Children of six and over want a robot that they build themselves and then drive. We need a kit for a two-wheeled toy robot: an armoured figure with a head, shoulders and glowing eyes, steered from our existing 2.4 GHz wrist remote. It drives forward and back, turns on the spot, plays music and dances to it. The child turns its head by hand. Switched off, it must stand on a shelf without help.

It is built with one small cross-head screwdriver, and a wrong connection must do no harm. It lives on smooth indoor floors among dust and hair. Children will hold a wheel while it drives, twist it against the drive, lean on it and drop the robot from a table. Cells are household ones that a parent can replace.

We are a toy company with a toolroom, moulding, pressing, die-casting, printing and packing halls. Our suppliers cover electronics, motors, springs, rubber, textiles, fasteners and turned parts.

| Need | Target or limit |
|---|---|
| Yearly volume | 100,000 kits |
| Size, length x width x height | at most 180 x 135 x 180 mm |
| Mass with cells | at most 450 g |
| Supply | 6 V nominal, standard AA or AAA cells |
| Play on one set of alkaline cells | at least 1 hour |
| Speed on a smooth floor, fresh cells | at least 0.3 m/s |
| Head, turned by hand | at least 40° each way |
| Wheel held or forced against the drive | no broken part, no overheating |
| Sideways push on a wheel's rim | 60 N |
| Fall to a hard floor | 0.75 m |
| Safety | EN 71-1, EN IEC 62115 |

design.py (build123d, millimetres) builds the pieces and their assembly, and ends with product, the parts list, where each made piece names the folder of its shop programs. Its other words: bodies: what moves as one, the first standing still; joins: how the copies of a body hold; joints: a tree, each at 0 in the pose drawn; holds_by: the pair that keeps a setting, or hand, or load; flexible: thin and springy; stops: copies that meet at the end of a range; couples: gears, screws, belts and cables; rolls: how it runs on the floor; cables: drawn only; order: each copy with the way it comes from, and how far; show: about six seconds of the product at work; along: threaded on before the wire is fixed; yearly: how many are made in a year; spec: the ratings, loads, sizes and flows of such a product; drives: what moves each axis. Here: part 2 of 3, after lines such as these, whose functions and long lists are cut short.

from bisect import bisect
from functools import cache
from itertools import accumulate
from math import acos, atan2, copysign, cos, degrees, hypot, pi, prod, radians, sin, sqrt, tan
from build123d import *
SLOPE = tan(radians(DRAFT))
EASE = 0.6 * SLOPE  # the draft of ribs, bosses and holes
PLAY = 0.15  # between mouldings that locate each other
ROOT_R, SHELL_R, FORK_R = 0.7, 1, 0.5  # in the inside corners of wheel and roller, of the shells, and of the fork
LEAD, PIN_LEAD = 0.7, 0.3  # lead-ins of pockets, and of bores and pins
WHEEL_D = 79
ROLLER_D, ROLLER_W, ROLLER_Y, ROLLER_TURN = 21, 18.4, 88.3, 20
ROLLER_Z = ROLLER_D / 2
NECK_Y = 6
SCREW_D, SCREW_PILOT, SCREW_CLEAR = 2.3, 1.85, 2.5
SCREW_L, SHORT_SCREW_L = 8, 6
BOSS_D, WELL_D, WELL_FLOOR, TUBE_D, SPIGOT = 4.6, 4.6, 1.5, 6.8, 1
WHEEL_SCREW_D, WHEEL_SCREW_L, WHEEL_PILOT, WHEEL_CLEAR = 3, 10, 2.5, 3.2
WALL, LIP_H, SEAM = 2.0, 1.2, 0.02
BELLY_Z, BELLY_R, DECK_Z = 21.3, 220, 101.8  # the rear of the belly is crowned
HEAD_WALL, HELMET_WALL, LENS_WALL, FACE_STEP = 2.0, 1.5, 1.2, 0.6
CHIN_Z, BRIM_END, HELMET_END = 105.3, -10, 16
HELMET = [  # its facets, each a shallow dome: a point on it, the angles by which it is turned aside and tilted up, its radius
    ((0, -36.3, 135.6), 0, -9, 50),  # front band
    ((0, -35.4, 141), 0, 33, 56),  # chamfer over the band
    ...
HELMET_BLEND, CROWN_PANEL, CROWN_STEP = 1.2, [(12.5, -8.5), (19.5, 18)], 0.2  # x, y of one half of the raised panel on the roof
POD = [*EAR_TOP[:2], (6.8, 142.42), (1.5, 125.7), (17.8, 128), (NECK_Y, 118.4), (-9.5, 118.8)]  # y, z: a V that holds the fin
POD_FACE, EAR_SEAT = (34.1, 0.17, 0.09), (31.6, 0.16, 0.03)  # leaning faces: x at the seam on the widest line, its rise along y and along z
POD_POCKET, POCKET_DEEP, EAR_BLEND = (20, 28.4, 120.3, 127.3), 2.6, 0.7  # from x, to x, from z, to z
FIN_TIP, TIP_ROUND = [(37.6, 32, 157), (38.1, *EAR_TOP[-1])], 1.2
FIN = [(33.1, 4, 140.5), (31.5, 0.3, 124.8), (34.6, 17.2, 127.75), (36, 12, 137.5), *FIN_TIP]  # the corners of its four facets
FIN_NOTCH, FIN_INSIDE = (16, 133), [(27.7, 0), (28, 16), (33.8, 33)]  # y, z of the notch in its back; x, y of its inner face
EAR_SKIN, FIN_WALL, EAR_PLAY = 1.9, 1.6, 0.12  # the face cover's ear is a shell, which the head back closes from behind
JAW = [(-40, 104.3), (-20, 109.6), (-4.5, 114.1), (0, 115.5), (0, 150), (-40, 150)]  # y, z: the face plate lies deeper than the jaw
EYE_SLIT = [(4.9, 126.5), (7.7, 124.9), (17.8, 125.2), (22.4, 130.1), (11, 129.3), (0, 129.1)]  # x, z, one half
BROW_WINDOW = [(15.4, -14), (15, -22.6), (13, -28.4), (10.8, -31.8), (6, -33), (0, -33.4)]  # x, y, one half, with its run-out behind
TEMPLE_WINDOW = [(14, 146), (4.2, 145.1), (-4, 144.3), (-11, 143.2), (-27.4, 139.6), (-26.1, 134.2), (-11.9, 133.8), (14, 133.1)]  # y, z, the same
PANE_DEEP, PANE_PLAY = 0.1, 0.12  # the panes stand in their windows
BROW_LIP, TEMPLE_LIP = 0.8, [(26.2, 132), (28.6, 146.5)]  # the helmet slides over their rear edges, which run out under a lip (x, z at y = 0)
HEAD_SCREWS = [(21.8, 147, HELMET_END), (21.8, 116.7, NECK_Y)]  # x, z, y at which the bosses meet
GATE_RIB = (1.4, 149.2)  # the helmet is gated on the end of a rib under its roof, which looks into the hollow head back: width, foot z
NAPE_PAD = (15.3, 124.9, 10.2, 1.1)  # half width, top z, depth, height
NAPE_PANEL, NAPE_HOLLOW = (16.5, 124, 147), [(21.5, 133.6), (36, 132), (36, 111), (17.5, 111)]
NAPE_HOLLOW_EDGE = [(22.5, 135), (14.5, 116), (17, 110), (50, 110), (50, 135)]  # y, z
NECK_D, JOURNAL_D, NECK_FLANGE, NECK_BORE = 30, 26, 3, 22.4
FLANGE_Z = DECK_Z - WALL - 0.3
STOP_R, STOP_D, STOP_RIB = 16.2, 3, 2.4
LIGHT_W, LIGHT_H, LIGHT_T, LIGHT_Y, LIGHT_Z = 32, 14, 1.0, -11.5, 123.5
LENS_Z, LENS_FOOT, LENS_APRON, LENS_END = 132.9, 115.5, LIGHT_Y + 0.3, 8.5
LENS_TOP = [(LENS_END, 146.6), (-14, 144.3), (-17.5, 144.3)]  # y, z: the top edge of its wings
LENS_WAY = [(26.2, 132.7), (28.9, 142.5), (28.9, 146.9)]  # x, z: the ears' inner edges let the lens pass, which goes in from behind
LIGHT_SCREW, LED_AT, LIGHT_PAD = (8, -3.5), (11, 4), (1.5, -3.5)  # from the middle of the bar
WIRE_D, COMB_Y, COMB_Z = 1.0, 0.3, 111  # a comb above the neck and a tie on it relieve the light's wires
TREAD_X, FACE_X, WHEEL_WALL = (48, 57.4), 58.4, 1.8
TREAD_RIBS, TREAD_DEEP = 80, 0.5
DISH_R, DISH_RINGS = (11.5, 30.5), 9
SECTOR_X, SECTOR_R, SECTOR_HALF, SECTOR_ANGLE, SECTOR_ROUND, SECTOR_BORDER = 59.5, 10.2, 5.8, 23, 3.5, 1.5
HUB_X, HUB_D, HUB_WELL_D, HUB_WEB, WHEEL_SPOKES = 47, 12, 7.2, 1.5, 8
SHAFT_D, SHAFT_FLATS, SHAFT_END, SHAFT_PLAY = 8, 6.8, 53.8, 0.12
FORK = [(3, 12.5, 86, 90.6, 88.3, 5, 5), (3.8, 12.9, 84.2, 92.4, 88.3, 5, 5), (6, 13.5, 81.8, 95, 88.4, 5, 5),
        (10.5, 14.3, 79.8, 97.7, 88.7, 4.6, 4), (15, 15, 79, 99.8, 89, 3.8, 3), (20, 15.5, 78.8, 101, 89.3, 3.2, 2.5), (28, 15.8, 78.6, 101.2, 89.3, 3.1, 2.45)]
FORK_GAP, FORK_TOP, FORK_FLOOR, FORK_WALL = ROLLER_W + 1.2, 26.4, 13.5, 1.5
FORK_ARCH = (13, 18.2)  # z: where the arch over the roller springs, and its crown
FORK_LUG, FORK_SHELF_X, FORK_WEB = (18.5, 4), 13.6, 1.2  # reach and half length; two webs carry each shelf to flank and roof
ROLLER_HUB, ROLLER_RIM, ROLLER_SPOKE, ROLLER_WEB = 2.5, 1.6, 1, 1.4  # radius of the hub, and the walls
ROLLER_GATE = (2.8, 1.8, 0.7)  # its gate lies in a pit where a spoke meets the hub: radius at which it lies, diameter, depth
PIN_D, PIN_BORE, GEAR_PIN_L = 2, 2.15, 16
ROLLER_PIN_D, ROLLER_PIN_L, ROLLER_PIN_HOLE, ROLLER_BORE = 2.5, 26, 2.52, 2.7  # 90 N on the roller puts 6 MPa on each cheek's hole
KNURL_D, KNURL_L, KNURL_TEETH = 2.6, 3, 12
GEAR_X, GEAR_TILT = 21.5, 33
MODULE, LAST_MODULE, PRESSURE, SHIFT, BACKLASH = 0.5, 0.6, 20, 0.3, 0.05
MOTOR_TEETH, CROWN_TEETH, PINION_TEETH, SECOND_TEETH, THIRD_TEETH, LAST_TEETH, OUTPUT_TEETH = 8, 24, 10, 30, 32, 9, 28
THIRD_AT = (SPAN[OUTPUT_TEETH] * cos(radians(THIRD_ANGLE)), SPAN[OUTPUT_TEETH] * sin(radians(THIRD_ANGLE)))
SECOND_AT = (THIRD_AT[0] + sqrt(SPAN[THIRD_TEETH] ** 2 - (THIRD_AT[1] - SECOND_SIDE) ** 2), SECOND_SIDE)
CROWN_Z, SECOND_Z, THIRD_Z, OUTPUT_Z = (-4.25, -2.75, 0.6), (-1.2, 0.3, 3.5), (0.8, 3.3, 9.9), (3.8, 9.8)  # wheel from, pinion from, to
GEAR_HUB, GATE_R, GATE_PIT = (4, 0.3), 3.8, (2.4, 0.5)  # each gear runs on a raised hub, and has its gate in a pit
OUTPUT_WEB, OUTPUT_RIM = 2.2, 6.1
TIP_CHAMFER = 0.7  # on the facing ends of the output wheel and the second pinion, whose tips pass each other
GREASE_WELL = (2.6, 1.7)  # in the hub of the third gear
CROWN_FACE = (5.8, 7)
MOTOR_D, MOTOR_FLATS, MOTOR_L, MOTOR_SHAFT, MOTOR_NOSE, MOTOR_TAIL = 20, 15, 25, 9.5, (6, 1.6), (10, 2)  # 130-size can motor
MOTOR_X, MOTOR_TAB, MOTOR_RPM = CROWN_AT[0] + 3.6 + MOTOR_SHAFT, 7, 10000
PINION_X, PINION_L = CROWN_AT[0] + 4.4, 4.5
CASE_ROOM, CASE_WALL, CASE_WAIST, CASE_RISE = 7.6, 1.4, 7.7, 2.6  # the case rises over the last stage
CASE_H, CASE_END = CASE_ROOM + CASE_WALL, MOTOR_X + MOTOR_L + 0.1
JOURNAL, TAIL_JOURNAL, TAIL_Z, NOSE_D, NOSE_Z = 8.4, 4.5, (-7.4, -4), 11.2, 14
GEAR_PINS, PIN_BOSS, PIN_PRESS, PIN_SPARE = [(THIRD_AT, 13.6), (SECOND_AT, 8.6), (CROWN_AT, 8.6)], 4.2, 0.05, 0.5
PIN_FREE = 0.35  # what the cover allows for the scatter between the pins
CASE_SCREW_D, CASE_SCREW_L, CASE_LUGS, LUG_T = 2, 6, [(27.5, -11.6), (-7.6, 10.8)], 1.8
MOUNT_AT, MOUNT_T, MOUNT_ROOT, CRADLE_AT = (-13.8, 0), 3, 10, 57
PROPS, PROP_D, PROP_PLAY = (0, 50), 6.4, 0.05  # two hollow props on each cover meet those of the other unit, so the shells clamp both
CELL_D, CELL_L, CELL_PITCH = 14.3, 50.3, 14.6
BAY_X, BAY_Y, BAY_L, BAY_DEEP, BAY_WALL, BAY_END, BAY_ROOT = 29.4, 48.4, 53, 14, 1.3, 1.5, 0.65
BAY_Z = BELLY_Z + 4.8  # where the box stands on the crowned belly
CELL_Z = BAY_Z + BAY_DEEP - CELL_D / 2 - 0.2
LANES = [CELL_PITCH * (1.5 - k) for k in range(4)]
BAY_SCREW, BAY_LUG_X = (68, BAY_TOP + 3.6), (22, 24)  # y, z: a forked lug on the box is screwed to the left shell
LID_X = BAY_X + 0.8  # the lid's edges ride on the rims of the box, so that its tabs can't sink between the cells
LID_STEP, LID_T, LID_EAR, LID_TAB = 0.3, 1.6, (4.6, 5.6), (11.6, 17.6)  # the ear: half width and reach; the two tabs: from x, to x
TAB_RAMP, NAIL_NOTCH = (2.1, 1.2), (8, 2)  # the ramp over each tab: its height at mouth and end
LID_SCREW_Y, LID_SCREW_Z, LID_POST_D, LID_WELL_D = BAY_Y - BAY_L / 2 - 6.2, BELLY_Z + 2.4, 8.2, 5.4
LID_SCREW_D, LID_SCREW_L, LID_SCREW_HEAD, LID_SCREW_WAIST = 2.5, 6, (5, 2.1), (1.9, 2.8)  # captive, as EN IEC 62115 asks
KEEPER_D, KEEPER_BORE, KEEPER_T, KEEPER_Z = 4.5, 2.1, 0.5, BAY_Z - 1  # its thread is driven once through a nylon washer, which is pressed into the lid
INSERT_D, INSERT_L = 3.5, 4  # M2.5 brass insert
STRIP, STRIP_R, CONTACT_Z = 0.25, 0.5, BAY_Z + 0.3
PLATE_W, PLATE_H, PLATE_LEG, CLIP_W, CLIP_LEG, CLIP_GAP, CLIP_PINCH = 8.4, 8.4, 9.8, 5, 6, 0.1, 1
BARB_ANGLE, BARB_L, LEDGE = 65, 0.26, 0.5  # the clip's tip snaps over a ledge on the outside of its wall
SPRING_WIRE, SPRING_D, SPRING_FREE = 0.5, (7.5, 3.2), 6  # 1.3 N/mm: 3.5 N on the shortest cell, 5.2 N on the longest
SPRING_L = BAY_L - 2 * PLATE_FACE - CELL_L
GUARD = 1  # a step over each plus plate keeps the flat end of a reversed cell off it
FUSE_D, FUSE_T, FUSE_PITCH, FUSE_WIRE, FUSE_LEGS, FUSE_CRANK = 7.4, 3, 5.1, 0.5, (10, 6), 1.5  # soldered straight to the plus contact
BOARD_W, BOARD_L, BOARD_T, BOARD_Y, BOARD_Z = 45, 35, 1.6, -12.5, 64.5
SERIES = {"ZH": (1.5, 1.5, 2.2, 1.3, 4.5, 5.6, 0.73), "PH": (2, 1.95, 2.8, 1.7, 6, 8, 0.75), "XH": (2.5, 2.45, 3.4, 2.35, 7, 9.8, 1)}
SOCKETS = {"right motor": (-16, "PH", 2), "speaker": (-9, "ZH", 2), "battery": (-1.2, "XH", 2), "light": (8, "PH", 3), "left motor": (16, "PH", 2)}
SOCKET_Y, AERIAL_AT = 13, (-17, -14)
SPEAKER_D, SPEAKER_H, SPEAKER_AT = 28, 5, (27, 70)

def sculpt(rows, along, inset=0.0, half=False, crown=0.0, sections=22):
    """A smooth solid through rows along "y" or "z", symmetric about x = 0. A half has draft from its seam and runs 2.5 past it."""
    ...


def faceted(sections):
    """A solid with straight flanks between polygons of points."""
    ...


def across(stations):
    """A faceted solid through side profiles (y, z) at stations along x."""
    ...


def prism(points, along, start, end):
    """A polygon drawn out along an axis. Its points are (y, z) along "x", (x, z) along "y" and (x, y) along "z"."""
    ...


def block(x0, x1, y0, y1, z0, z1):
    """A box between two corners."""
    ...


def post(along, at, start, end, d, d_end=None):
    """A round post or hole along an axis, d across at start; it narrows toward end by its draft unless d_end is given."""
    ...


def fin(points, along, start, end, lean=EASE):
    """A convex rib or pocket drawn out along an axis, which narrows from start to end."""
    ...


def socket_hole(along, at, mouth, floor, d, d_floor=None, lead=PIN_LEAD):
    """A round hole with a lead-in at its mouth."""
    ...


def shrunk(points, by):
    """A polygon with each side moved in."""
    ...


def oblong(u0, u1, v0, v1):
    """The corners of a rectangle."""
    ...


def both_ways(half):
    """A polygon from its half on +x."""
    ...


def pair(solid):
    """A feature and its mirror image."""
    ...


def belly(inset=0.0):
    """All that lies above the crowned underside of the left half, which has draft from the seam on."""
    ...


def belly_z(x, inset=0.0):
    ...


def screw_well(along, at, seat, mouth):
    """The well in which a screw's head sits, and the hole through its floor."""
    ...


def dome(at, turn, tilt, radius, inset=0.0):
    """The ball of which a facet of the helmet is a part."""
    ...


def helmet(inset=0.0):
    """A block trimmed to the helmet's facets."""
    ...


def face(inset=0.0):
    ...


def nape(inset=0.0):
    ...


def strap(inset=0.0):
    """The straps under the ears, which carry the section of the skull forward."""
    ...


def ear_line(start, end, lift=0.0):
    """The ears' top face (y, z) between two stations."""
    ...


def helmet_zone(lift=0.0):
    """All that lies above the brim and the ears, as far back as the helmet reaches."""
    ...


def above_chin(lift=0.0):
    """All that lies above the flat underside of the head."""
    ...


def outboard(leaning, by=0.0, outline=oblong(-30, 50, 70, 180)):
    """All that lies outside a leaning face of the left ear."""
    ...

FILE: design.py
def fin_plan(by=0.0):
    """All that lies outside the left fin's inner face."""
    return prism([*((x + by, y) for x, y in FIN_INSIDE), (50, FIN_INSIDE[-1][1]), (50, FIN_INSIDE[0][1])], "z", 80, 175)


def pod_front(z):
    """Where the front of an ear pod lies."""
    (y0, z0), (y1, z1) = POD[0], POD[-1]
    return y0 + (z - z0) * (y1 - y0) / (z1 - z0)


def pod():
    """The left ear's pod: a block with blended edges and a pocket in its front."""
    inner, outer, low, high = POD_POCKET
    with BuildPart() as ear_pod:
        add(prism(POD, "x", inner - 2, 40))
        add(outboard(POD_FACE), mode=Mode.SUBTRACT)
        rim = ear_pod.faces().sort_by(Axis.X)[-1].edges()
        fillet([e for e in rim if all(hypot(v.Y - POD[3][0], v.Z - POD[3][1]) > 0.1 for v in e.vertices())], EAR_BLEND)
        mouth, floor = ([(x, pod_front(z) + deep, z) for x, z in shrunk(oblong(inner, outer, low, high), 3 * SLOPE * deep)] for deep in (-1, POCKET_DEEP))
        add(faceted([mouth, floor]), mode=Mode.SUBTRACT)
    return ear_pod.part


def ear_fin():
    """The left ear's swept fin: four facets outside, and thick at its root."""
    heel, knee = Vector(FIN[2][1:]), Vector(FIN_TIP[0][1:])
    with BuildPart() as swept:
        ConvexPolyhedron([*FIN, *((20, y, z) for _, y, z in FIN)])
        add(fin_plan(), mode=Mode.INTERSECT)
        add(prism([tuple(heel)[:2], FIN_NOTCH, tuple(knee)[:2], (knee.X + 5, heel.Y)], "x", 20, 45), mode=Mode.SUBTRACT)
        fillet(swept.edges().sort_by(Axis.Z)[-1], TIP_ROUND)
        fillet(swept.edges().sort_by_distance((Vector(FIN[0]) + Vector(FIN[-1])) / 2)[0], EAR_BLEND)
    return swept.part


@cache
def ear():
    return pod() + ear_fin()


def ear_room(play=0.0):
    """The hollow of the face cover's left ear, which is cored from behind."""
    (_, _, low, high), deep = POD_POCKET, POCKET_DEEP + HEAD_WALL
    front, seam = pod_front(high) + deep, NECK_Y - SEAM - 2 * play
    outline = [(seam, 75), (seam, low - 0.2), (pod_front(low) + deep, low), (front, high), *ear_line(front + 0.5, 40, -EAR_SKIN - play), (40, 75)]
    return prism(outline, "x", 15, 45) - outboard(EAR_SEAT, -play)


def ear_way():
    """What the head back leaves free for the face cover's left ear."""
    return fin_plan(-EAR_PLAY) - ear_room(EAR_PLAY)


def helmet_way():
    """What the head back leaves free for the helmet; it runs on into the hollows of the fins, which are cored from the front."""
    (y0, z0), (_, y1, z1), ((x0, root), (x1, tip)) = FIN_NOTCH, FIN_TIP[0], FIN_INSIDE[1:]
    side = shrunk([(0, z0 - 0.3), (y0, z0), (y1, z1), (y1, 175), (0, 175)], FIN_WALL)
    plan = [(x0 + FIN_WALL + (y - root) * (x1 - x0) / (tip - root), y) for y in (HELMET_END + 0.1, tip)]
    return prism(side, "x", -45, 45) & prism(both_ways([*plan, (50, tip), (50, -5)]), "z", 120, 180)


def neck():
    """Collar, journal and flange: they turn in the deck of the body. Their flat faces have draft from the head's seam."""
    run, end = 25, FLANGE_Z - NECK_FLANGE
    ridge = lambda z, way: [(NECK_Y - run, z + way * run * EASE), (NECK_Y, z), (NECK_Y + run, z + way * run * EASE)]
    with BuildPart() as stub:
        add(post("z", (0, NECK_Y), end - 1, CHIN_Z + 1, NECK_D, NECK_D))
        with BuildSketch(Plane.XY.offset(end - 1)):  # the nose that meets the stops
            SlotCenterPoint((0, NECK_Y + STOP_R - 2), (0, NECK_Y + STOP_R), STOP_D)
        extrude(amount=NECK_FLANGE + 2)
        groove = prism(ridge(FLANGE_Z, -1) + ridge(DECK_Z - 0.05, 1)[::-1], "x", -20, 20)
        add(groove - post("z", (0, NECK_Y), end, CHIN_Z, JOURNAL_D, JOURNAL_D), mode=Mode.SUBTRACT)
        add(prism(ridge(end, 1) + ridge(end - 3, 0)[::-1], "x", -20, 20), mode=Mode.SUBTRACT)
    return stub.part


def eye_slit():
    return fin(both_ways(EYE_SLIT), "y", -13, -40, -EASE)


def lens_way():
    return fin(both_ways(LENS_WAY), "y", BRIM_END - 1, HELMET_END, -EASE)


def neck_bore():
    return post("z", (0, NECK_Y), FLANGE_Z - NECK_FLANGE - 1, CHIN_Z + 4, NECK_BORE, NECK_BORE)


def head_boss(at, tip, root, d):
    """A boss along y, d across at its tip."""
    return post("y", at, tip, root, d, d + abs(root - tip) * 2 * EASE)


def light_boss(more=0.0, past=0.0):
    return head_boss((LIGHT_SCREW[0], LIGHT_Z + LIGHT_SCREW[1]), LIGHT_Y + past, -35, BOSS_D + more)


def brow_way(play=0.0):
    """The brow window, run on to the rear."""
    return faceted([[(x, y, z) for x, y in shrunk(both_ways(BROW_WINDOW), by + play)] for z, by in ((139, 0.05), (170, -0.3))])


def temple_way(play=0.0):
    """The left temple window, run on to the rear."""
    return fin(shrunk(TEMPLE_WINDOW, play), "x", 16, 46, -EASE)


def behind_windows():
    """What lies behind the rear edges of the brow window and of the left temple window."""
    (y0, z0), (y1, z1) = TEMPLE_WINDOW[-2], TEMPLE_WINDOW[1]
    edge = [(y0 + t * (y1 - y0), z0 + t * (z1 - z0)) for t in (-0.2, 1.2)]
    return block(-20, 20, BROW_WINDOW[1][1], 0, 135, 165), prism([*edge, (20, edge[1][1]), (20, edge[0][1])], "x", 10, 45)


def run_outs(play=0.0):
    """What lies under the lips behind the brow window and the left temple window; both flare toward the rear."""
    (_, y, z), _, tilt, radius = HELMET[-1]
    edge, y, z = BROW_WINDOW[1][1], y + radius * cos(radians(tilt)), z - radius * sin(radians(tilt))
    r = sqrt((radius - BROW_LIP) ** 2 - (edge - y) ** 2) - play
    temple = [[(x - play + run * SLOPE, run, z) for x, z in TEMPLE_LIP] + [(10, run, z) for _, z in TEMPLE_LIP[::-1]] for run in (-30, 20)]
    return Solid.make_cone(r - 15 * SLOPE, r + 15 * SLOPE, 30, Plane((0, edge - 15, z), x_dir=(0, 0, -1), z_dir=(0, 1, 0))), faceted(temple)


def windows():
    """The three windows of the helmet, each with the run-out under its lip."""
    brow, temple = (way - (behind - under) - helmet(HELMET_WALL + 0.3) for way, behind, under in zip((brow_way(), temple_way()), behind_windows(), run_outs()))
    return [brow, *pair(temple)]


def panes(inset=0.0):
    """The three panes of the lens, which fill the windows."""
    ways, unders = (brow_way(PANE_PLAY + inset), temple_way(PANE_PLAY + inset)), run_outs(PANE_PLAY + inset)
    brow, temple = (helmet(PANE_DEEP + inset) & way & under for way, under in zip(ways, unders))
    return [brow, *pair(temple)]


def head_wells():
    return [well for x, z, y in HEAD_SCREWS for well in pair(screw_well("y", (x, z), y + WELL_FLOOR, 42))]


@cache
def make_face_cover():
    x, z, y = HEAD_SCREWS[1]
    light = (LIGHT_SCREW[0], LIGHT_Z + LIGHT_SCREW[1])
    with BuildPart() as cover:
        add(face() & above_chin())
        add(prism(JAW, "x", -40, 40) - face(FACE_STEP), mode=Mode.SUBTRACT)
        add([strap(), neck()])
        split(bisect_by=Plane.XZ.offset(SEAM - NECK_Y))
        add(helmet_zone(), mode=Mode.SUBTRACT)
        add(pair(ear()))
        bosses = pair(head_boss((x, z), y - SEAM, -20, BOSS_D)) + pair(light_boss())
        bosses += pair(fin([(x, z - 0.6), (x + 8, z - 5.6), (x + 8, z - 4), (x, z + 1)], "y", y - SPIGOT - 0.2, -20, -EASE))
        bosses.append(fin(oblong(-3.6, 3.6, COMB_Z - 0.8, COMB_Z + 0.8), "y", COMB_Y + 1.3, -24, -EASE))
        add(((face(HEAD_WALL) & above_chin(HEAD_WALL)) + strap(HEAD_WALL)).cut(*bosses), mode=Mode.SUBTRACT)
        add([neck_bore(), eye_slit(), lens_way(), *pair(ear_room())], mode=Mode.SUBTRACT)
        add(pair(block(LIGHT_PAD[0] - WIRE_D / 2, LIGHT_PAD[0] + WIRE_D / 2, COMB_Y - WIRE_D / 2, COMB_Y + 3, COMB_Z - 1.2, COMB_Z + 1.2)), mode=Mode.SUBTRACT)
        add(pair(post("y", (x, z), y + 0.2, y - SCREW_L, SCREW_PILOT)), mode=Mode.SUBTRACT)
        add(pair(post("y", light, LIGHT_Y + 0.2, LIGHT_Y - SCREW_L - 2.5, SCREW_PILOT)), mode=Mode.SUBTRACT)
    return cover.part


@cache
def make_helmet():
    x, z, y = HEAD_SCREWS[0]
    with BuildPart() as top:
        add(helmet())
        fillet(top.edges() - top.faces().filter_by(GeomType.PLANE).edges(), HELMET_BLEND)
        add(dome(*HELMET[-1], -CROWN_STEP) & prism(both_ways(CROWN_PANEL), "z", 148, 160))
        add(helmet_zone(0.1) + block(-x - 2.7, x + 2.7, 0, y, z - 2.7, 160), mode=Mode.INTERSECT)
        ribs = pair(head_boss((x, z), y + 0.5, -25, BOSS_D)) + pair(fin([(x - 0.7, z), (x + 0.7, z), (x + 0.7, z + 10), (x - 0.7, z + 10)], "y", y - 3.2, -25, -EASE))
        ribs.append(fin(oblong(-GATE_RIB[0] / 2, GATE_RIB[0] / 2, GATE_RIB[1], 160), "y", y + 0.5, -15, -EASE))
        add(helmet(HELMET_WALL).cut(*ribs), mode=Mode.SUBTRACT)
        add(windows(), mode=Mode.SUBTRACT)
        add(pair(post("y", (x, z), y + 0.2, y - 2 * SCREW_L, SCREW_PILOT)), mode=Mode.SUBTRACT)
    return top.part

@cache
def make_head_back():
    half, top, deep, height = NAPE_PAD
    with BuildPart() as back:
        add(nape() & above_chin())
        add(fin(oblong(-NAPE_PANEL[0], NAPE_PANEL[0], *NAPE_PANEL[1:]), "y", 45, 27) - nape(0.3), mode=Mode.SUBTRACT)
        add(pair((fin(NAPE_HOLLOW, "y", 45, 12) & prism(NAPE_HOLLOW_EDGE, "x", 10, 40)) - nape(0.5)), mode=Mode.SUBTRACT)
        with BuildPart():
            with BuildSketch(Plane.XZ.offset(-25)):
                with Locations((0, top)):
                    Ellipse(half, deep)
                    Rectangle(3 * half, 2 * deep, align=(Align.CENTER, Align.MAX), mode=Mode.INTERSECT)
            extrude(amount=-20, taper=1)
            add(nape(-height), mode=Mode.INTERSECT)
        add([neck(), *pair(ear())])
        split(bisect_by=Plane.XZ.offset(-NECK_Y), keep=Keep.BOTTOM)
        add([helmet_way(), *pair(ear_way())], mode=Mode.SUBTRACT)
        tubes = [tube for x, z, y in HEAD_SCREWS for tube in pair(head_boss((x, z), y - SPIGOT, 42, TUBE_D))]
        add((nape(HEAD_WALL) & above_chin(HEAD_WALL)).cut(*tubes), mode=Mode.SUBTRACT)
        add([tube for x, z, y in HEAD_SCREWS for tube in pair(head_boss((x, z), y - SPIGOT, y + 1, TUBE_D))])
        add([seat for x, z, y in HEAD_SCREWS for seat in pair(post("y", (x, z), y - 2, y, BOSS_D + 0.2, BOSS_D + 0.2))], mode=Mode.SUBTRACT)
        add([neck_bore(), *head_wells()], mode=Mode.SUBTRACT)
    return back.part


def lens_zone():
    """The side outline of the lens: a cap above the ears and an apron under it."""
    knee = BRIM_END + 0.2
    cap = prism([(knee - 35, LENS_Z + 35 * EASE), (knee, LENS_Z), *ear_line(knee + 0.6, LENS_END, 0.3), *LENS_TOP, (LENS_TOP[-1][0], 160), (knee - 35, 160)], "x", -45, 45)
    apron = prism([(-45, LENS_FOOT + 30 * EASE), (LENS_APRON, LENS_FOOT), (LENS_APRON, LENS_Z + 0.8), (-45, LENS_Z + 0.8)], "x", -45, 45)
    return cap, apron


def lens_room(inset):
    """What lies inset inside the face of the lens, open to the rear."""
    ledge, step = LENS_Z + inset, LENS_APRON + 0.1
    cap = prism([(step - 35, ledge + 35 * EASE), (step, ledge), (step, 125), (12, 125), (12, 165), (step - 35, 165)], "x", -45, 45)
    return (helmet(HELMET_WALL + PLAY + inset).fuse(*panes(inset + 0.3)) & cap) + (face(HEAD_WALL + PLAY + inset) & block(-40, 40, -45, step + 0.1, 110, ledge + 0.6))


@cache
def make_lens():
    """One blue moulding behind all four windows. Its sleeves sit on the light bar's bosses"""
    (cap, apron), (x, z, y) = lens_zone(), HEAD_SCREWS[0]
    with BuildPart() as lens:
        add([helmet(HELMET_WALL + PLAY), *panes()])
        add(cap, mode=Mode.INTERSECT)
        add(face(HEAD_WALL + PLAY) & apron)
        add(lens_room(LENS_WALL).cut(*pair(light_boss(2.6))), mode=Mode.SUBTRACT)
        add(pair(light_boss(0.2, 1)) + pair(head_boss((x, z), y, -18, BOSS_D + 2 * PLAY)), mode=Mode.SUBTRACT)
    return lens.part


def make_light_bar():
    with BuildPart() as bar:
        Box(LIGHT_W, LIGHT_H, LIGHT_T, align=(Align.CENTER, Align.CENTER, Align.MIN))
        for (u, v), d in ((LIGHT_SCREW, SCREW_CLEAR), (LIGHT_PAD, 0.6)):
            with Locations((u, v), (-u, v)):
                Hole(d / 2)
    return bar.part


# ---------------------------------------------------------------- wheels and tail


def sector(inset, start, end, lean):
    """A sector of the wheel's face with round inner corners, drawn out along x with leaning flanks."""
    reach = WHEEL_D / 2 + 3
    half = SECTOR_HALF + (reach - SECTOR_R) * tan(radians(SECTOR_ANGLE))
    with BuildPart() as wedge:
        with BuildSketch(Plane.YZ.offset(start)) as plan:
            Polygon(*shrunk([(SECTOR_R, -SECTOR_HALF), (reach, -half), (reach, half), (SECTOR_R, SECTOR_HALF)], inset), align=None)
            fillet(plan.vertices().group_by(Axis.X)[0], SECTOR_ROUND - inset)
        extrude(amount=end - start, taper=lean)
    return wedge.part


def turned(profile, plane=Plane.XY, axis=Axis.X):
    """A polygon revolved about an axis in its plane."""
    return Solid.revolve(plane * Face(Wire.make_polygon(profile)), 360, axis)


@cache
def make_wheel():
    """A dished wheel about x, open toward the body."""
    (inner, outer), rim, (hub, ring) = TREAD_X, WHEEL_D / 2, DISH_R
    edge, back, pitch = rim - (outer - inner) * SLOPE, FACE_X - 2.3, (ring - hub) / DISH_RINGS
    ripples = [(FACE_X - deep, ring - pitch * (k + f)) for k in range(DISH_RINGS) for f, deep in ((0.15, 0.7), (0.45, 0.7), (0.65, 0.2), (0.99, 0.2))]
    seat = SHAFT_END + HUB_WEB
    with BuildPart() as wheel:
        with BuildSketch() as section:
            roots = [(back, HUB_D / 2 + 0.3), (outer - 1.6, edge - WHEEL_WALL - 0.4)]
            Polygon((HUB_X, 0), (HUB_X, HUB_D / 2), roots[0], (back, ring), roots[1], (inner, rim - WHEEL_WALL - 0.4),
                    (inner, rim), (outer, edge), (FACE_X, ring), *ripples, (FACE_X - 0.2, 0), align=None)
            fillet([section.vertices().sort_by_distance(root)[0] for root in roots], ROOT_R)
        revolve(axis=Axis.X)
        around = lambda solid, count: [solid.rotate(Axis.X, 360 * k / count) for k in range(count)]
        raised = turned([(outer - 0.5, 0), (SECTOR_X, 0), (SECTOR_X, ring + 1), (outer + 1.1, edge - 0.9), (outer - 0.5, edge - 0.6)])
        add(around(sector(-SECTOR_BORDER - 0.3, FACE_X - 0.9, FACE_X + 0.3, 15) & post("x", (0, 0), outer, 62, 2 * ring + 0.6, 2 * ring - 1), 2))
        add(around(raised & sector(-0.6, outer - 0.5, SECTOR_X + 0.1, 15), 2))
        add(around(sector(1.6, SECTOR_X + 0.1, SECTOR_X - 0.8, 30) & post("x", (0, 0), outer, 62, 2 * ring + 1, 2 * ring + 3), 2), mode=Mode.SUBTRACT)
        with BuildSketch(Plane.YZ.offset(FACE_X - 0.3)):
            RegularPolygon(6.8, 8, rotation=22.5)
        extrude(amount=0.9, taper=25)
        groove = lambda r: [(r - TREAD_DEEP, -0.25), (r + 0.2, -0.85), (r + 0.2, 0.85), (r - TREAD_DEEP, 0.25)]
        add(around(across([(inner - 1, groove(rim + SLOPE)), (outer + 1, groove(edge - SLOPE))]), TREAD_RIBS), mode=Mode.SUBTRACT)
        spoke = faceted([[(back + 0.3, 4.5, -0.7), (back + 0.3, 4.5, 0.7), (HUB_X + 3.5, 4.5, 0.55), (HUB_X + 3.5, 4.5, -0.55)],
                         [(outer - 1, rim - 2, -0.7), (outer - 1, rim - 2, 0.7), (outer - 4, rim - 2, 0.62), (outer - 4, rim - 2, -0.62)]])
        add(around(spoke, WHEEL_SPOKES))
        with BuildSketch(Plane.YZ.offset(HUB_X)):  # the seat for the shaft's flats
            Circle((SHAFT_D + SHAFT_PLAY) / 2)
            Rectangle(HUB_D, SHAFT_FLATS + SHAFT_PLAY, mode=Mode.INTERSECT)
        extrude(amount=SHAFT_END - HUB_X, taper=0.6, mode=Mode.SUBTRACT)
        with BuildSketch(Plane.YZ.offset(SHAFT_END)):  # room for the gate mark on the shaft's end
            SlotOverall(SHAFT_D - 0.6, GATE_PIT[0])
        extrude(amount=GATE_PIT[1], taper=5, mode=Mode.SUBTRACT)
        add([post("x", (0, 0), HUB_X, HUB_X + 0.5, SHAFT_D + 1, SHAFT_FLATS), post("x", (0, 0), 62, seat, HUB_WELL_D + 0.2),
             post("x", (0, 0), SHAFT_END - 1, seat + 1, WHEEL_CLEAR, WHEEL_CLEAR)], mode=Mode.SUBTRACT)
    return wheel.part


@cache
def fork_body(inset=0.0):
    return sculpt(FORK, "z", inset)


def fork_hole(low, high):
    return fork_body(-PLAY) & block(-20, 20, 70, 110, low, high)


def roller_pocket(more=0.0):
    """The room in which the roller turns, open below."""
    r, half = ROLLER_D / 2 + 0.8 + more, FORK_GAP / 2 + more
    with BuildPart() as pocket:
        with BuildSketch(Plane.YZ):
            with Locations((ROLLER_Y, ROLLER_Z)):
                Circle(r)
                Trapezoid(2 * r + 0.6, ROLLER_Z, 88.4, align=(Align.CENTER, Align.MAX))
        extrude(amount=half + 1, both=True)
        add(prism([(-half - 0.1, -1), (half + 0.1, -1), (half - 0.15, 26), (0.15 - half, 26)], "y", 60, 120), mode=Mode.INTERSECT)
    return pocket.part


def roller_pin_hole():
    """The pin goes through the left cheek, where its knurl is pressed, into a blind hole in the right one"""
    return post("x", (ROLLER_Y, ROLLER_Z), -ROLLER_PIN_L / 2, 40, ROLLER_PIN_HOLE, ROLLER_PIN_HOLE)


def fork_arch(more=0.0):
    """The arched opening over the roller, at front and rear."""
    (spring, crown), half = FORK_ARCH, FORK_GAP / 2 - 0.2
    with BuildPart() as arch:
        with BuildSketch(Plane.XZ.offset(-70)):
            with Locations((0, spring)):
                Ellipse(half + more, crown - spring + more)
        extrude(amount=-40)
    return arch.part


def fork_coring():
    """The hollow of the fork, open above."""
    with BuildPart() as coring:
        add(fork_body(FORK_WALL) & block(-20, 20, 70, 110, FORK_FLOOR, 30))
        add([roller_pocket(FORK_WALL), fork_arch(FORK_WALL)], mode=Mode.SUBTRACT)
        fillet([e for e in coring.edges() if (e @ 0.5).Z < 22], FORK_R)
    return coring.part


def make_fork():
    reach, half = FORK_LUG
    with BuildPart() as fork:
        add(fork_body())
        split(bisect_by=Plane.XY.offset(FORK_TOP), keep=Keep.BOTTOM)
        add(pair(block(14.5, reach, ROLLER_Y - half, ROLLER_Y + half, belly_z(reach, WALL) + 0.03, FORK_TOP)))
        add(fork_coring(), mode=Mode.SUBTRACT)
        add([roller_pocket(), fork_arch(), roller_pin_hole()], mode=Mode.SUBTRACT)
    return fork.part


def roller_pit():
    at, d, deep = ROLLER_GATE
    hub = ROLLER_W / 2 + 0.3
    return post("x", (at, 0), hub + 0.1, hub - deep, d, d - 0.2).rotate(Axis.X, ROLLER_TURN)


def make_roller():
    """A hollow roller about x: rim, web, four spokes and hub."""
    half, r, bore = ROLLER_W / 2, ROLLER_D / 2, ROLLER_BORE / 2
    side = [(half + 0.3, bore + 0.1), (half + 0.3, ROLLER_HUB - 0.3), (half, ROLLER_HUB - 0.1), (half, r - 0.5), (half - 0.4, r - 0.1)]
    with BuildPart() as pockets:
        with BuildSketch(Plane.YZ.offset(half)) as sectors:
            Circle(r - ROLLER_RIM)
            Circle(ROLLER_HUB, mode=Mode.SUBTRACT)
            for turn in (0, 90):
                Rectangle(ROLLER_D, ROLLER_SPOKE, rotation=ROLLER_TURN + turn, mode=Mode.SUBTRACT)
            fillet(sectors.vertices(), ROOT_R + 0.3)
        extrude(amount=ROLLER_WEB / 2 - half, taper=0.8)
        fillet(pockets.edges().group_by(Axis.X)[0], ROOT_R)
    with BuildPart() as roller:
        with BuildSketch():
            Polygon((0, bore), *side, (0, r), *((-x, y) for x, y in reversed(side)), align=None)
        revolve(axis=Axis.X)
        add([*pair(pockets.part), roller_pit()], mode=Mode.SUBTRACT)
    return roller.part


# ---------------------------------------------------------------- gear unit: all


def tip_radius(teeth, module=MODULE):
    return module * (teeth / 2 + (0.8 + SHIFT if teeth <= PINION_TEETH else 1 - SHIFT))


def half_tooth(teeth, radius, module=MODULE):
    """Half the angle that an involute tooth takes at a radius. Pinions are shifted out, wheels in."""
    shift, alpha = SHIFT if teeth <= PINION_TEETH else -SHIFT, radians(PRESSURE)
    here = acos(min(1, module * teeth / 2 * cos(alpha) / radius))
    return (pi / 2 + 2 * shift * tan(alpha) - BACKLASH / module) / teeth + tan(alpha) - alpha - tan(here) + here


def toothed(teeth, low, high, module=MODULE):
    """A spur wheel about z, with a tooth on +x."""
    tip = tip_radius(teeth, module)
    root = module * (teeth / 2 - 1.25 + (SHIFT if teeth <= PINION_TEETH else -SHIFT))
    start = max(root + 0.15, module * teeth / 2 * cos(radians(PRESSURE)))
    edges = []
    for k in range(teeth):
        at = lambda r, way, k=k: Vector(r, 0, low).rotate(Axis.Z, degrees(2 * pi * k / teeth + way * half_tooth(teeth, r, module)))
        flank = lambda way: [at(r, way) for r in (start, (start + tip) / 2, tip)]
        edges += [Edge.make_line(at(root, -1), at(start, -1)), Edge.make_three_point_arc(*flank(-1)), Edge.make_line(at(tip, -1), at(tip, 1)),
                  Edge.make_three_point_arc(*flank(1)[::-1]), Edge.make_line(at(start, 1), at(root, 1)), Edge.make_line(at(root, 1), at(root, -1, k + 1))]
    return Solid.extrude(Face(Wire(edges)), (0, 0, high - low))


def tip_chamfer(teeth, face, way, module=MODULE):
    """What a chamfer takes off the tips of a spur wheel, at the face that looks that way along z."""
    tip = tip_radius(teeth, module)
    return turned([(tip - TIP_CHAMFER - 0.1, face + way * 0.1), (tip + 0.1, face + way * 0.1), (tip + 0.1, face - way * (TIP_CHAMFER + 0.1))], Plane.XZ, Axis.Z)


def crown_tooth():
    """A face tooth: its flanks lie flatter toward the rim, where the pinion rolls on a larger circle."""
    sections = []
    for radius in CROWN_FACE:
        rolling = radius * MOTOR_TEETH / CROWN_TEETH
        flank = tan(acos(MODULE * MOTOR_TEETH / 2 * cos(radians(PRESSURE)) / rolling))
        half = lambda z: rolling * (pi / MOTOR_TEETH - half_tooth(MOTOR_TEETH, rolling)) - 1.6 * BACKLASH - (z + rolling) * flank
        tip, root = -MODULE * (MOTOR_TEETH / 2 + SHIFT - 0.85), CROWN_Z[1] - 0.02
        sections.append([(radius, -half(root), root), (radius, half(root), root), (radius, half(tip), tip), (radius, -half(tip), tip)])
    return faceted(sections)


def make_motor_pinion():
    with BuildPart() as pinion:
        add(toothed(MOTOR_TEETH, 0, PINION_L))
        Hole(PIN_D / 2 - 0.025)
    return pinion.part


def gate_pit(face):
    """A pit in the underside of a wheel, outside its hub, in which the stub of its gate stays clear of everything."""
    d, deep = GATE_PIT
    return post("z", (GATE_R, 0), face, face + deep, d, d - deep)


def compound_gear(teeth, low, high, wells=()):
    """A wheel and its pinion on a raised hub, with a bore for the pin."""
    d, raised = GEAR_HUB
    with BuildPart() as gear:
        add([*teeth, post("z", (0, 0), low, low - raised, d, d - raised)])
        add([gate_pit(low), socket_hole("z", (0, 0), high, low - 1, PIN_BORE, PIN_BORE), *wells], mode=Mode.SUBTRACT)
    return gear.part


def make_crown_gear():
    low, middle, high = CROWN_Z
    with BuildPart() as crown:
        with BuildSketch(Plane.XY.offset(low)):
            Circle(CROWN_FACE[1] + 0.1)
        extrude(amount=middle - low)
        with PolarLocations(0, CROWN_TEETH):
            add(crown_tooth())
    return compound_gear([crown.part, toothed(PINION_TEETH, middle, high)], low, high)


def make_second_gear():
    low, middle, high = SECOND_Z
    return compound_gear([toothed(SECOND_TEETH, low, middle), toothed(PINION_TEETH, middle, high) - tip_chamfer(PINION_TEETH, high, 1)], low, high)


def grease_well():
    (d, deep), hub = GREASE_WELL, THIRD_Z[0] - GEAR_HUB[1]
    return post("z", (0, 0), hub, hub + deep, d, PIN_BORE + 0.1)


def make_third_gear():
    low, middle, high = THIRD_Z
    return compound_gear([toothed(THIRD_TEETH, low, middle), toothed(LAST_TEETH, middle, high, LAST_MODULE)], low, high, [grease_well()])


def shaft_bore():
    """The hole in the output shaft that takes the wheel's screw."""
    return post("z", (0, 0), SHAFT_END - GEAR_X, NOSE_Z - 1, WHEEL_PILOT + 0.1)


def make_output_gear():
    """The last wheel with its shaft; two flats drive the road wheel. Its flat tail bears inward on the cover, its web outward on the case."""
    low, high = OUTPUT_Z
    tail, web, seat, end = TAIL_Z[0], low + OUTPUT_WEB, HUB_X - GEAR_X, SHAFT_END - GEAR_X
    tip = SHAFT_D / 2 - (end - seat) * EASE
    with BuildPart() as gear:
        with BuildSketch(Plane.XZ):
            Polygon((0, tail), (TAIL_JOURNAL / 2 - 0.2, tail), (TAIL_JOURNAL / 2, tail + 0.2), (TAIL_JOURNAL / 2 + (low - tail) * EASE, low), (JOURNAL / 2, low),
                    (JOURNAL / 2, web), (SHAFT_D / 2, seat), (tip, end - 0.4), (tip - 0.4, end), (0, end), align=None)
        revolve(axis=Axis.Z)
        add(toothed(OUTPUT_TEETH, low, high, LAST_MODULE) - post("z", (0, 0), high, web, 2 * OUTPUT_RIM))
        add(tip_chamfer(OUTPUT_TEETH, low, -1, LAST_MODULE), mode=Mode.SUBTRACT)
        flat = [(SHAFT_FLATS / 2, seat), (JOURNAL / 2, seat - 2), (JOURNAL / 2, end), (SHAFT_FLATS / 2 - (end - seat) * EASE, end)]
        add([prism([(way * y, z) for y, z in flat], "x", -5, 5) for way in (1, -1)], mode=Mode.SUBTRACT)
        add([shaft_bore(), post("z", (0, 0), tail, NOSE_Z - 3, 2.1)], mode=Mode.SUBTRACT)  # cored from both ends
    return gear.part


def case_shape(more, deep):
    """The room round the gears and the motor, grown by more, from the split face to z = deep; the outer half rises over the last stage."""
    high = deep + CASE_RISE * (deep > 0)
    wheels = (((0, 0), tip_radius(OUTPUT_TEETH, LAST_MODULE), high), (THIRD_AT, tip_radius(THIRD_TEETH), high), (SECOND_AT, tip_radius(SECOND_TEETH), deep))
    half = MOTOR_D / 2 + 0.15 + more
    with BuildPart() as shape:
        add([post("z", at, 0, end, 2 * (radius + 0.45 + more)) for at, radius, end in wheels])
        add(fin(oblong(SECOND_AT[0], MOTOR_X - CASE_WALL + more, -CASE_WAIST - more, CASE_WAIST + more), "z", 0, deep))
        add(fin(oblong(MOTOR_X - 0.1 - more, CASE_END + more, -half, half), "z", 0, deep))
    return shape.part


def case_half(way, outside):
    """One half of the gear case, on that side of the split face, with what stands on its outside and the seats of the motor."""
    with BuildPart() as half:
        add([case_shape(CASE_WALL, way * CASE_H), *outside])
        add(case_shape(0, way * CASE_ROOM), mode=Mode.SUBTRACT)
        add([post("x", (0, 0), MOTOR_X - 3, MOTOR_X + 1, MOTOR_NOSE[0] + 0.06, MOTOR_NOSE[0] + 0.06),
             post("x", (0, 0), CASE_END - 1, CASE_END + 3, MOTOR_TAIL[0] + 0.06, MOTOR_TAIL[0] + 0.06),
             block(CASE_END - 1, CASE_END + 3, -MOTOR_TAB - 1.5, MOTOR_TAB + 1.5, -1.5, 1.5)], mode=Mode.SUBTRACT)
    return half.part


def lug(at, toward, deep, root=BOSS_D):
    """An eye beside the gear case, tied to its wall by a web that widens to root."""
    way = (Vector(toward) - Vector(at)).normalized()
    with BuildPart() as eye:
        with BuildSketch(Plane(at, x_dir=way, z_dir=(0, 0, 1))):
            Circle(BOSS_D / 2)
            Polygon((0, -BOSS_D / 2), (BOSS_D, -root / 2), (BOSS_D, root / 2), (0, BOSS_D / 2), align=None)
        extrude(amount=deep, taper=0.6)
    return eye.part


def lug_roots():
    return zip(CASE_LUGS, ((CASE_LUGS[0][0], 0), (0, 0)))


def pin_seats():
    """Each pin: its place, the floor of its hole in the case, and the faces between which its gear runs."""
    return [(at, floor, low - GEAR_HUB[1] - PLAY, high + PLAY) for (at, floor), (low, _, high) in zip(GEAR_PINS, (THIRD_Z, SECOND_Z, CROWN_Z))]


def case_bores():
    """The holes in which the pins are pressed, and the bearing of the output shaft."""
    d = PIN_D - PIN_PRESS
    pins = [socket_hole("z", at, face, floor, d, d) for at, floor, _, face in pin_seats()]
    return [*pins, socket_hole("z", (0, 0), OUTPUT_Z[0] + OUTPUT_WEB + PLAY, NOSE_Z, JOURNAL + 0.22)]


def make_gear_case():
    roof = CASE_ROOM + CASE_RISE + 0.1
    lugs = [lug(at, toward, CASE_SCREW_L) for at, toward in lug_roots()] + [lug(MOUNT_AT, (0, 0), MOUNT_T, MOUNT_ROOT)]
    caps = [post("z", at, CASE_ROOM, max(floor + 1.2, roof + 0.1), PIN_BOSS + 0.6) for at, floor in GEAR_PINS]
    with BuildPart() as case:
        add(case_half(1, [*lugs, *caps, post("z", (0, 0), roof, NOSE_Z, NOSE_D)]))
        add([post("z", at, roof, face, PIN_BOSS) for at, _, _, face in pin_seats()])
        add(post("z", (0, 0), roof, OUTPUT_Z[0] + OUTPUT_WEB + PLAY, NOSE_D + 0.2))
        add([post("z", at, CASE_SCREW_L, 0, 0.82 * CASE_SCREW_D) for at in CASE_LUGS] + case_bores(), mode=Mode.SUBTRACT)
        add(post("z", MOUNT_AT, MOUNT_T, 0, SCREW_CLEAR + 0.1, SCREW_CLEAR), mode=Mode.SUBTRACT)
    return case.part


def cover_corings():
    """Hollows from the outside: in the props, and under the third pin."""
    floor = GEAR_PINS[0][1] - GEAR_PIN_L - PIN_SPARE
    return [post("z", (u, 0), -GEAR_X, -CASE_H - 0.1, PROP_D - 2.4) for u in PROPS] + [post("z", THIRD_AT, -CASE_H, floor - CASE_WALL, PIN_D)]


def pin_slot(at, mouth, floor):
    """A slot for a pin, which points at the third pin."""
    along = Vector(at) - Vector(THIRD_AT)
    with BuildPart() as slot:
        for z, d in ((floor, PIN_D + 0.04), (mouth - PIN_LEAD, PIN_D + 0.12), (mouth, PIN_D + 0.5)):
            with BuildSketch(Plane((*at, z), x_dir=along, z_dir=(0, 0, 1))):
                SlotCenterToCenter(PIN_FREE, d)
        loft(ruled=True)
    return slot.part


def make_gear_cover():
    tail, top = TAIL_Z
    lugs = [lug(at, toward, -LUG_T) for at, toward in lug_roots()]
    props = [post("z", (u, 0), -CASE_ROOM, PROP_PLAY - GEAR_X, PROP_D + 0.3) for u in PROPS]
    with BuildPart() as cover:
        add(case_half(-1, lugs + props))
        add([post("z", at, -CASE_ROOM - 0.1, face, PIN_BOSS) for at, _, face, _ in pin_seats()])
        add(post("z", (0, 0), -CASE_ROOM - 0.1, top, TAIL_JOURNAL + 3))
        with Locations(*CASE_LUGS):
            Hole(CASE_SCREW_D / 2 + 0.2)
        # The third pin locates the cover, and a slot on the crown's pin keeps it from turning; the second pin stands free in it.
        third, second, crown = ((at, face, floor - GEAR_PIN_L - PIN_SPARE) for at, floor, face, _ in pin_seats())
        add([socket_hole("z", *third, PIN_D + 0.06, PIN_D + 0.04), socket_hole("z", *second, PIN_D + PIN_FREE, lead=0.2), pin_slot(*crown)], mode=Mode.SUBTRACT)
        add([socket_hole("z", (0, 0), top, tail - PLAY, TAIL_JOURNAL + 0.28), *cover_corings()], mode=Mode.SUBTRACT)
    return cover.part


def make_motor():
    """130-size can motor: front face at z = 0, flats across y, two solder tabs behind."""
    with BuildPart() as motor:
        with BuildSketch():
            Circle(MOTOR_D / 2)
            Rectangle(MOTOR_D, MOTOR_FLATS, mode=Mode.INTERSECT)
        extrude(amount=-MOTOR_L)
        for (d, length), start, way in ((MOTOR_NOSE, 0, 1), (MOTOR_TAIL, -MOTOR_L, -1)):
            add(post("z", (0, 0), start, start + way * length, d, d))
        add(pair(block(MOTOR_TAB - 1, MOTOR_TAB + 1, -0.2, 0.2, -MOTOR_L - 4, -MOTOR_L)))
        add(post("z", (0, 0), 3, -MOTOR_L, PIN_D + 0.06, PIN_D + 0.06), mode=Mode.SUBTRACT)
    return motor.part


def knurl(end, length, d=PIN_D):
    """The grooves of a straight knurl on the end of a steel pin."""
    with BuildPart() as grooves:
        with BuildSketch(Plane.XY.offset(end)):
            with PolarLocations(d / 2, KNURL_TEETH):
                Rectangle(0.2, 0.2, rotation=45)
        extrude(amount=-length)
    return grooves.part


@cache
def make_rotor():
    """The motor's shaft, knurled for the pinion."""
    with BuildPart() as rotor:
        add(post("z", (0, 0), MOTOR_SHAFT, 0.05 - MOTOR_L, PIN_D, PIN_D))
        chamfer(rotor.edges().sort_by(Axis.Z)[-1], 0.2)
        add(knurl(MOTOR_SHAFT, PINION_L), mode=Mode.SUBTRACT)
    return rotor.part


# ---------------------------------------------------------------- battery bay and electrics


def lid_outline(more=0.0):
    """The plan of the battery lid, with the ear for its screw."""
    front, rear, (half, reach) = BAY_Y - BAY_L / 2, BAY_Y + BAY_L / 2, LID_EAR
    ear = LID_SCREW_Y - reach
    return shrunk(both_ways([(half - 1.5, ear), (half, ear + 1.5), (2 * half, front), (LID_X, front + 0.3), (LID_X, rear - 0.3), (0, rear)]), -more)


def keel(inset):
    """All that lies inset above the belly, over both halves."""
    return belly(inset) & belly(inset).mirror(Plane.YZ)


def contact_seats():
    """Each contact: the lanes that it serves, and its end of the bay (1 is the rear)."""
    return [(LANES[:2], 1), (LANES[1:3], -1), (LANES[2:], 1), (LANES[:1], -1), (LANES[3:], -1)]


def minus_ends():
    """Each lane, and the end of the bay at which its cell has its minus pole."""
    return [(x, (-1) ** k) for k, x in enumerate(LANES)]


def bay_notches():
    """The hole for the lid's insert, the ramps over the lid's tabs, and the notches in which the contacts clip over the end walls."""
    rear, (mouth, end), at = BAY_Y + BAY_L / 2, TAB_RAMP, (0, LID_SCREW_Y)
    ramp = [(rear - 0.2, BAY_Z - 1), (rear - 0.2, BAY_Z + mouth), (rear + BAY_END + 0.1, BAY_Z + end), (rear + BAY_END + 0.1, BAY_Z - 1)]
    out = [post("z", at, BAY_Z - 0.2, BAY_Z + INSERT_L, INSERT_D, INSERT_D) + post("z", at, BAY_Z, BAY_Z + INSERT_L + 1.5, LID_SCREW_D + 0.4),
           *pair(prism(ramp, "x", LID_TAB[0] - 0.4, LID_TAB[1] + 0.4))]
    for end in (1, -1):
        wall, z = BAY_Y + end * (BAY_L + BAY_END) / 2, CONTACT_Z + STRIP
        notch = [(wall + u, z + v) for u, v in both_ways([(0.9, -1), (0.9, 0.65), (0.25, 0)])]
        out += [prism(notch, "x", x - CLIP_W / 2 - 0.2, x + CLIP_W / 2 + 0.2) for x in LANES]
    return out


def bay_room():
    """The room for the cells, with a ridge between each two and rounded corners."""
    front, rear, top = BAY_Y - BAY_L / 2, BAY_Y + BAY_L / 2, BAY_Z + BAY_DEEP
    with BuildPart() as room:
        add(fin(oblong(-BAY_X, BAY_X, front, rear), "z", BAY_Z, top, EASE))
        add([fin(oblong(x - 0.9, x + 0.9, front + 5, rear - 5), "z", top + 0.1, top - 3.6, 0.12) for x in (-CELL_PITCH, 0, CELL_PITCH)], mode=Mode.SUBTRACT)
        corners = [e for e in room.edges() if abs(e.center().X) > BAY_X - 1 and abs((e % 0.5).Z) > 0.9]
        fillet([*room.faces().sort_by(Axis.Z)[-1].edges(), *corners], BAY_ROOT)
    return room.part


def make_battery_box():
    front, top = BAY_Y - BAY_L / 2, BAY_Z + BAY_DEEP
    with BuildPart() as box:
        with BuildSketch(Plane.XY.offset(BAY_Z)):
            with Locations((0, BAY_Y)):
                RectangleRounded(2 * (BAY_X + BAY_WALL), BAY_L + 2 * BAY_END, BAY_WALL + BAY_ROOT)
        extrude(amount=BAY_DEEP + BAY_WALL, taper=0.6)
        fillet(box.edges().group_by(Axis.Z)[-1], BAY_WALL)
        add(bay_room(), mode=Mode.SUBTRACT)
        # the guards at the plus ends of the cells
        for x, end in minus_ends():
            wall = BAY_Y - end * BAY_L / 2
            add(block(x - 3, x + 3, wall, wall + end * GUARD, top - 2.7, top))
        # ledges for the contacts' clips
        for end in (1, -1):
            heights = (CONTACT_Z + STRIP + STRIP_R + CLIP_LEG, top + BAY_WALL + 0.1)
            floor = [(BAY_Y + end * (BAY_L / 2 + BAY_END - LEDGE - (z - BAY_Z) * EASE), z) for z in heights]
            groove = floor + [(y + end, z) for y, z in reversed(floor)]
            add([prism(groove, "x", x - CLIP_W / 2 - 0.2, x + CLIP_W / 2 + 0.2) for x in LANES], mode=Mode.SUBTRACT)
        # boss and web for the lid's insert
        add(post("z", (0, LID_SCREW_Y), BAY_Z, BAY_Z + INSERT_L + 1.5, 2 * INSERT_D))
        add(fin(oblong(-1.2, 1.2, LID_SCREW_Y, front - 0.5), "z", BAY_Z, BAY_Z + INSERT_L + 1))
        # the forked lug that is screwed to the left shell, and a rib at each side of it
        (y, z), (inner, outer) = BAY_SCREW, BAY_LUG_X
        add(prism([(y - 4.2, top + 0.5), (y + 4.2, top + 0.5), (y + 3.4, z + 2.4), (y - 3.4, z + 2.4)], "x", inner, outer) & fin(oblong(inner, outer, 0, 90), "z", top, z + 3))
        add([prism([(inner - 3, top + 0.5), (inner + 0.5, top + 0.5), (inner + 0.5, z + 1)], "y", y + way * 2.5, y + way * 3.4) for way in (1, -1)])
        add([post("x", BAY_SCREW, inner - 1, outer + 1, SCREW_CLEAR, SCREW_CLEAR), block(inner - 1, outer + 1, y - SCREW_CLEAR / 2, y + SCREW_CLEAR / 2, z, z + 4)], mode=Mode.SUBTRACT)
        add(bay_notches(), mode=Mode.SUBTRACT)
    return box.part


def lid_hook():
    """The height at which the lid's tabs lie on the belly."""
    return belly_z(LID_TAB[1], WALL) + 0.1

def make_battery_lid():
    """A crowned plate with ribs under the cells, two pointed tabs behind and a sunk, captive screw in front."""
    rear, hook, ridge = BAY_Y + BAY_L / 2, lid_hook(), CELL_Z - CELL_D / 2 - 0.25
    ribs = [block(-24, 24, y - 0.6, y + 0.6, BELLY_Z, ridge) for y in (BAY_Y - 14, BAY_Y + 14)] + [block(-0.6, 0.6, LID_SCREW_Y, rear - 3, BELLY_Z, ridge)]
    ribs += [post("z", (0, LID_SCREW_Y), BELLY_Z, BAY_Z + 1, LID_POST_D), *pair(block(*LID_TAB, rear - 2, rear + 1, BELLY_Z, hook + 0.5))]
    with BuildPart() as lid:
        with BuildSketch(Plane.XY.offset(BELLY_Z)):
            Polygon(*lid_outline(), align=None)
        extrude(amount=BAY_Z - BELLY_Z)
        add(keel(LID_STEP), mode=Mode.INTERSECT)
        add(keel(LID_STEP + LID_T).cut(*ribs), mode=Mode.SUBTRACT)
        add(pair(prism([(rear - 2, hook), (rear + 1.3, hook), (rear + 2, hook + 0.4), (rear + 2, hook + 0.9), (rear + 1.3, hook + 1.3), (rear - 2, hook + 1.3)], "x", *LID_TAB)))
        with Locations(Plane((0, LID_SCREW_Y, BELLY_Z), z_dir=(0, 0, -1))):
            CounterBoreHole(LID_SCREW_D / 2 + 0.1, LID_WELL_D / 2, LID_SCREW_Z - BELLY_Z)
        add(socket_hole("z", (0, LID_SCREW_Y), BAY_Z, KEEPER_Z, KEEPER_D - 0.1, KEEPER_D - 0.1), mode=Mode.SUBTRACT)
    return lid.part


def make_lid_screw():
    """Captive M2.5 pan-head screw: between head and thread it has a waist, on which its washer rides."""
    (head, high), (waist, long), r = LID_SCREW_HEAD, LID_SCREW_WAIST, LID_SCREW_D / 2
    with BuildPart() as screw:
        with BuildSketch(Plane.XZ):
            Polygon((0, -LID_SCREW_L), (r - 0.3, -LID_SCREW_L), (r, 0.3 - LID_SCREW_L), (r, -long), (waist / 2, -long), (waist / 2, 0),
                    (head / 2, 0), (head / 2, 0.45 * high), (0.3 * head, high), (0, high), align=None)
        revolve(axis=Axis.Z)
        with BuildSketch(Plane.XY.offset(high)):
            Rectangle(2 * r, 0.44 * r)
            Rectangle(0.44 * r, 2 * r)
        extrude(amount=-0.5 * high, mode=Mode.SUBTRACT)
    return screw.part


def make_ring(d, bore, length):
    """A washer or a threaded insert, from z = 0 down."""
    with BuildPart() as ring:
        Cylinder(d / 2, length, align=(Align.CENTER, Align.CENTER, Align.MAX))
        Hole(bore / 2)
    return ring.part


def make_fuse():
    """Radial resettable fuse about y. Its lower leg is cranked to lie on the contact; the upper one takes the red wire."""
    (long, short), r, z = FUSE_LEGS, FUSE_D / 2, FUSE_PITCH / 2
    path = [(0, 0), (r, 0), (r + FUSE_CRANK, FUSE_CRANK), (long, FUSE_CRANK)]
    with BuildPart() as fuse:
        Cylinder(r, FUSE_T, rotation=(90, 0, 0))
        fillet(fuse.edges().filter_by(GeomType.CIRCLE), 0.8)
        leg = [(x, y + FUSE_WIRE / 2) for x, y in path] + [(x + 0.2 * (0 < x < long), y - FUSE_WIRE / 2) for x, y in reversed(path)]
        add([prism(leg, "z", -z - FUSE_WIRE / 2, FUSE_WIRE / 2 - z), post("x", (0, z), 0, short, FUSE_WIRE, FUSE_WIRE)])
    return fuse.part


def contact_path():
    """From the top of the plate over the end wall to the tip of the clip: (straight length, the bend after it)."""
    return [(PLATE_LEG, 90), (BAY_END + CLIP_GAP - 2 * STRIP_R, 90 + CLIP_PINCH), (CLIP_LEG, BARB_ANGLE), (BARB_L, 0)]


def contact(count):
    """A plate for count cells, with a clip over the bay's end wall at each. The wall's inner face is y = 0."""
    span, top = (count - 1) * CELL_PITCH, STRIP + STRIP_R + PLATE_LEG
    with BuildPart() as plate:
        for k in range(count):
            with BuildSketch(Plane.YZ.offset(k * CELL_PITCH - span / 2)):
                with BuildLine():
                    ends = []
                    for side in (0, STRIP):  # the face on the wall, then the face away from it
                        at, way = Vector(side, top), Vector(0, -1)
                        ends.append(at)
                        for length, bend in contact_path():
                            at = Line(at, at + way * length) @ 1
                            if bend:
                                at, way = JernArc(at, way, STRIP_R + side, -bend) @ 1, way.rotate(Axis.Z, -bend)
                        ends.append(at)
                    Line(*ends[::2])
                    Line(*ends[1::2])
                make_face()
            extrude(amount=CLIP_W / 2, both=True)
        add(block(-(span + PLATE_W) / 2, (span + PLATE_W) / 2, 0, STRIP, top - PLATE_H, top))
    return plate.part


def make_bridge_contact():
    return contact(2)


def make_end_contact():
    return contact(1)


def make_cell_spring():
    base, tip = (d / 2 for d in SPRING_D)
    with BuildPart() as spring:
        with BuildSketch(Plane.XZ):
            Polygon((base - SPRING_WIRE, 0), (base, 0), (base, SPRING_WIRE), (tip, SPRING_L), (tip - SPRING_WIRE, SPRING_L), (tip - SPRING_WIRE, SPRING_L - SPRING_WIRE), align=None)
        revolve(axis=Axis.Z)
    return spring.part


def make_cell():
    with BuildPart() as cell:
        Cylinder(CELL_D / 2, CELL_L - 1.2, align=(Align.CENTER, Align.CENTER, Align.MIN))
        chamfer(cell.edges().filter_by(GeomType.CIRCLE), 0.4)
        Cylinder(2.55, CELL_L, align=(Align.CENTER, Align.CENTER, Align.MIN))
    return cell.part


def pin_row(series, pins):
    """The x of a connector's pins."""
    return [SERIES[series][0] * (k - (pins - 1) / 2) for k in range(pins)]


def make_main_board():
    with BuildPart() as board:
        Box(BOARD_W, BOARD_L, BOARD_T, align=(Align.CENTER, Align.CENTER, Align.MIN))
        for x, series, pins in SOCKETS.values():
            with Locations(*((x + u, SOCKET_Y) for u in pin_row(series, pins))):
                Hole(SERIES[series][-1] / 2)
        with Locations(AERIAL_AT):
            Hole(0.375)
    return board.part


def make_socket(series, pins):
    """JST top-entry header with its key slot, standing on z = 0 with its pins on the x axis."""
    _, end, front, rear, high, _, hole = SERIES[series]
    half = pin_row(series, pins)[-1] + end
    with BuildPart() as socket:
        add(block(-half, half, -front, rear, 0, high))
        add([block(0.5 - half, half - 0.5, 0.5 - front, rear - 0.5, 1.2, high), block(-0.55, 0.55, rear - 0.7, rear + 0.3, 2, high)], mode=Mode.SUBTRACT)
        add([post("z", (x, 0), 0, -3.4, hole - 0.05, hole - 0.05) for x in pin_row(series, pins)])
    return socket.part


def make_plug(series, pins):
    """JST housing with its key, as it sits in the socket."""
    _, end, front, rear, high, mated, _ = SERIES[series]
    half = pin_row(series, pins)[-1] + end
    with BuildPart() as plug:
        add([block(0.49 - half, half - 0.49, 0.49 - front, rear - 0.49, 1.2, high + 0.1), block(0.05 - half, half - 0.05, -front, rear, high + 0.1, mated),
             block(-0.45, 0.45, rear - 0.7, rear, 2.2, high + 0.2)])
    return plug.part


def make_speaker():
    """Mylar speaker: its face at z = 0, its magnet toward +z, two solder pads on the basket."""
    with BuildPart() as speaker:
        with BuildSketch(Plane.XZ):
            Polygon((0, 0.8), (12.5, 0.8), (13, 0), (SPEAKER_D / 2, 0), (SPEAKER_D / 2, 2.2), (8, 2.6), (8, SPEAKER_H), (0, SPEAKER_H), align=None)
        revolve(axis=Axis.Z)
        add(pair(block(1.5, 4.5, 9.5, 12, 2, 3)))
    return speaker.part


def make_pad(d, length):
    """A disc of foam or a piece of rubber cord, at its free size."""
    with BuildPart() as pad:
        Cylinder(d / 2, length, align=(Align.CENTER, Align.CENTER, Align.MIN))
    return pad.part
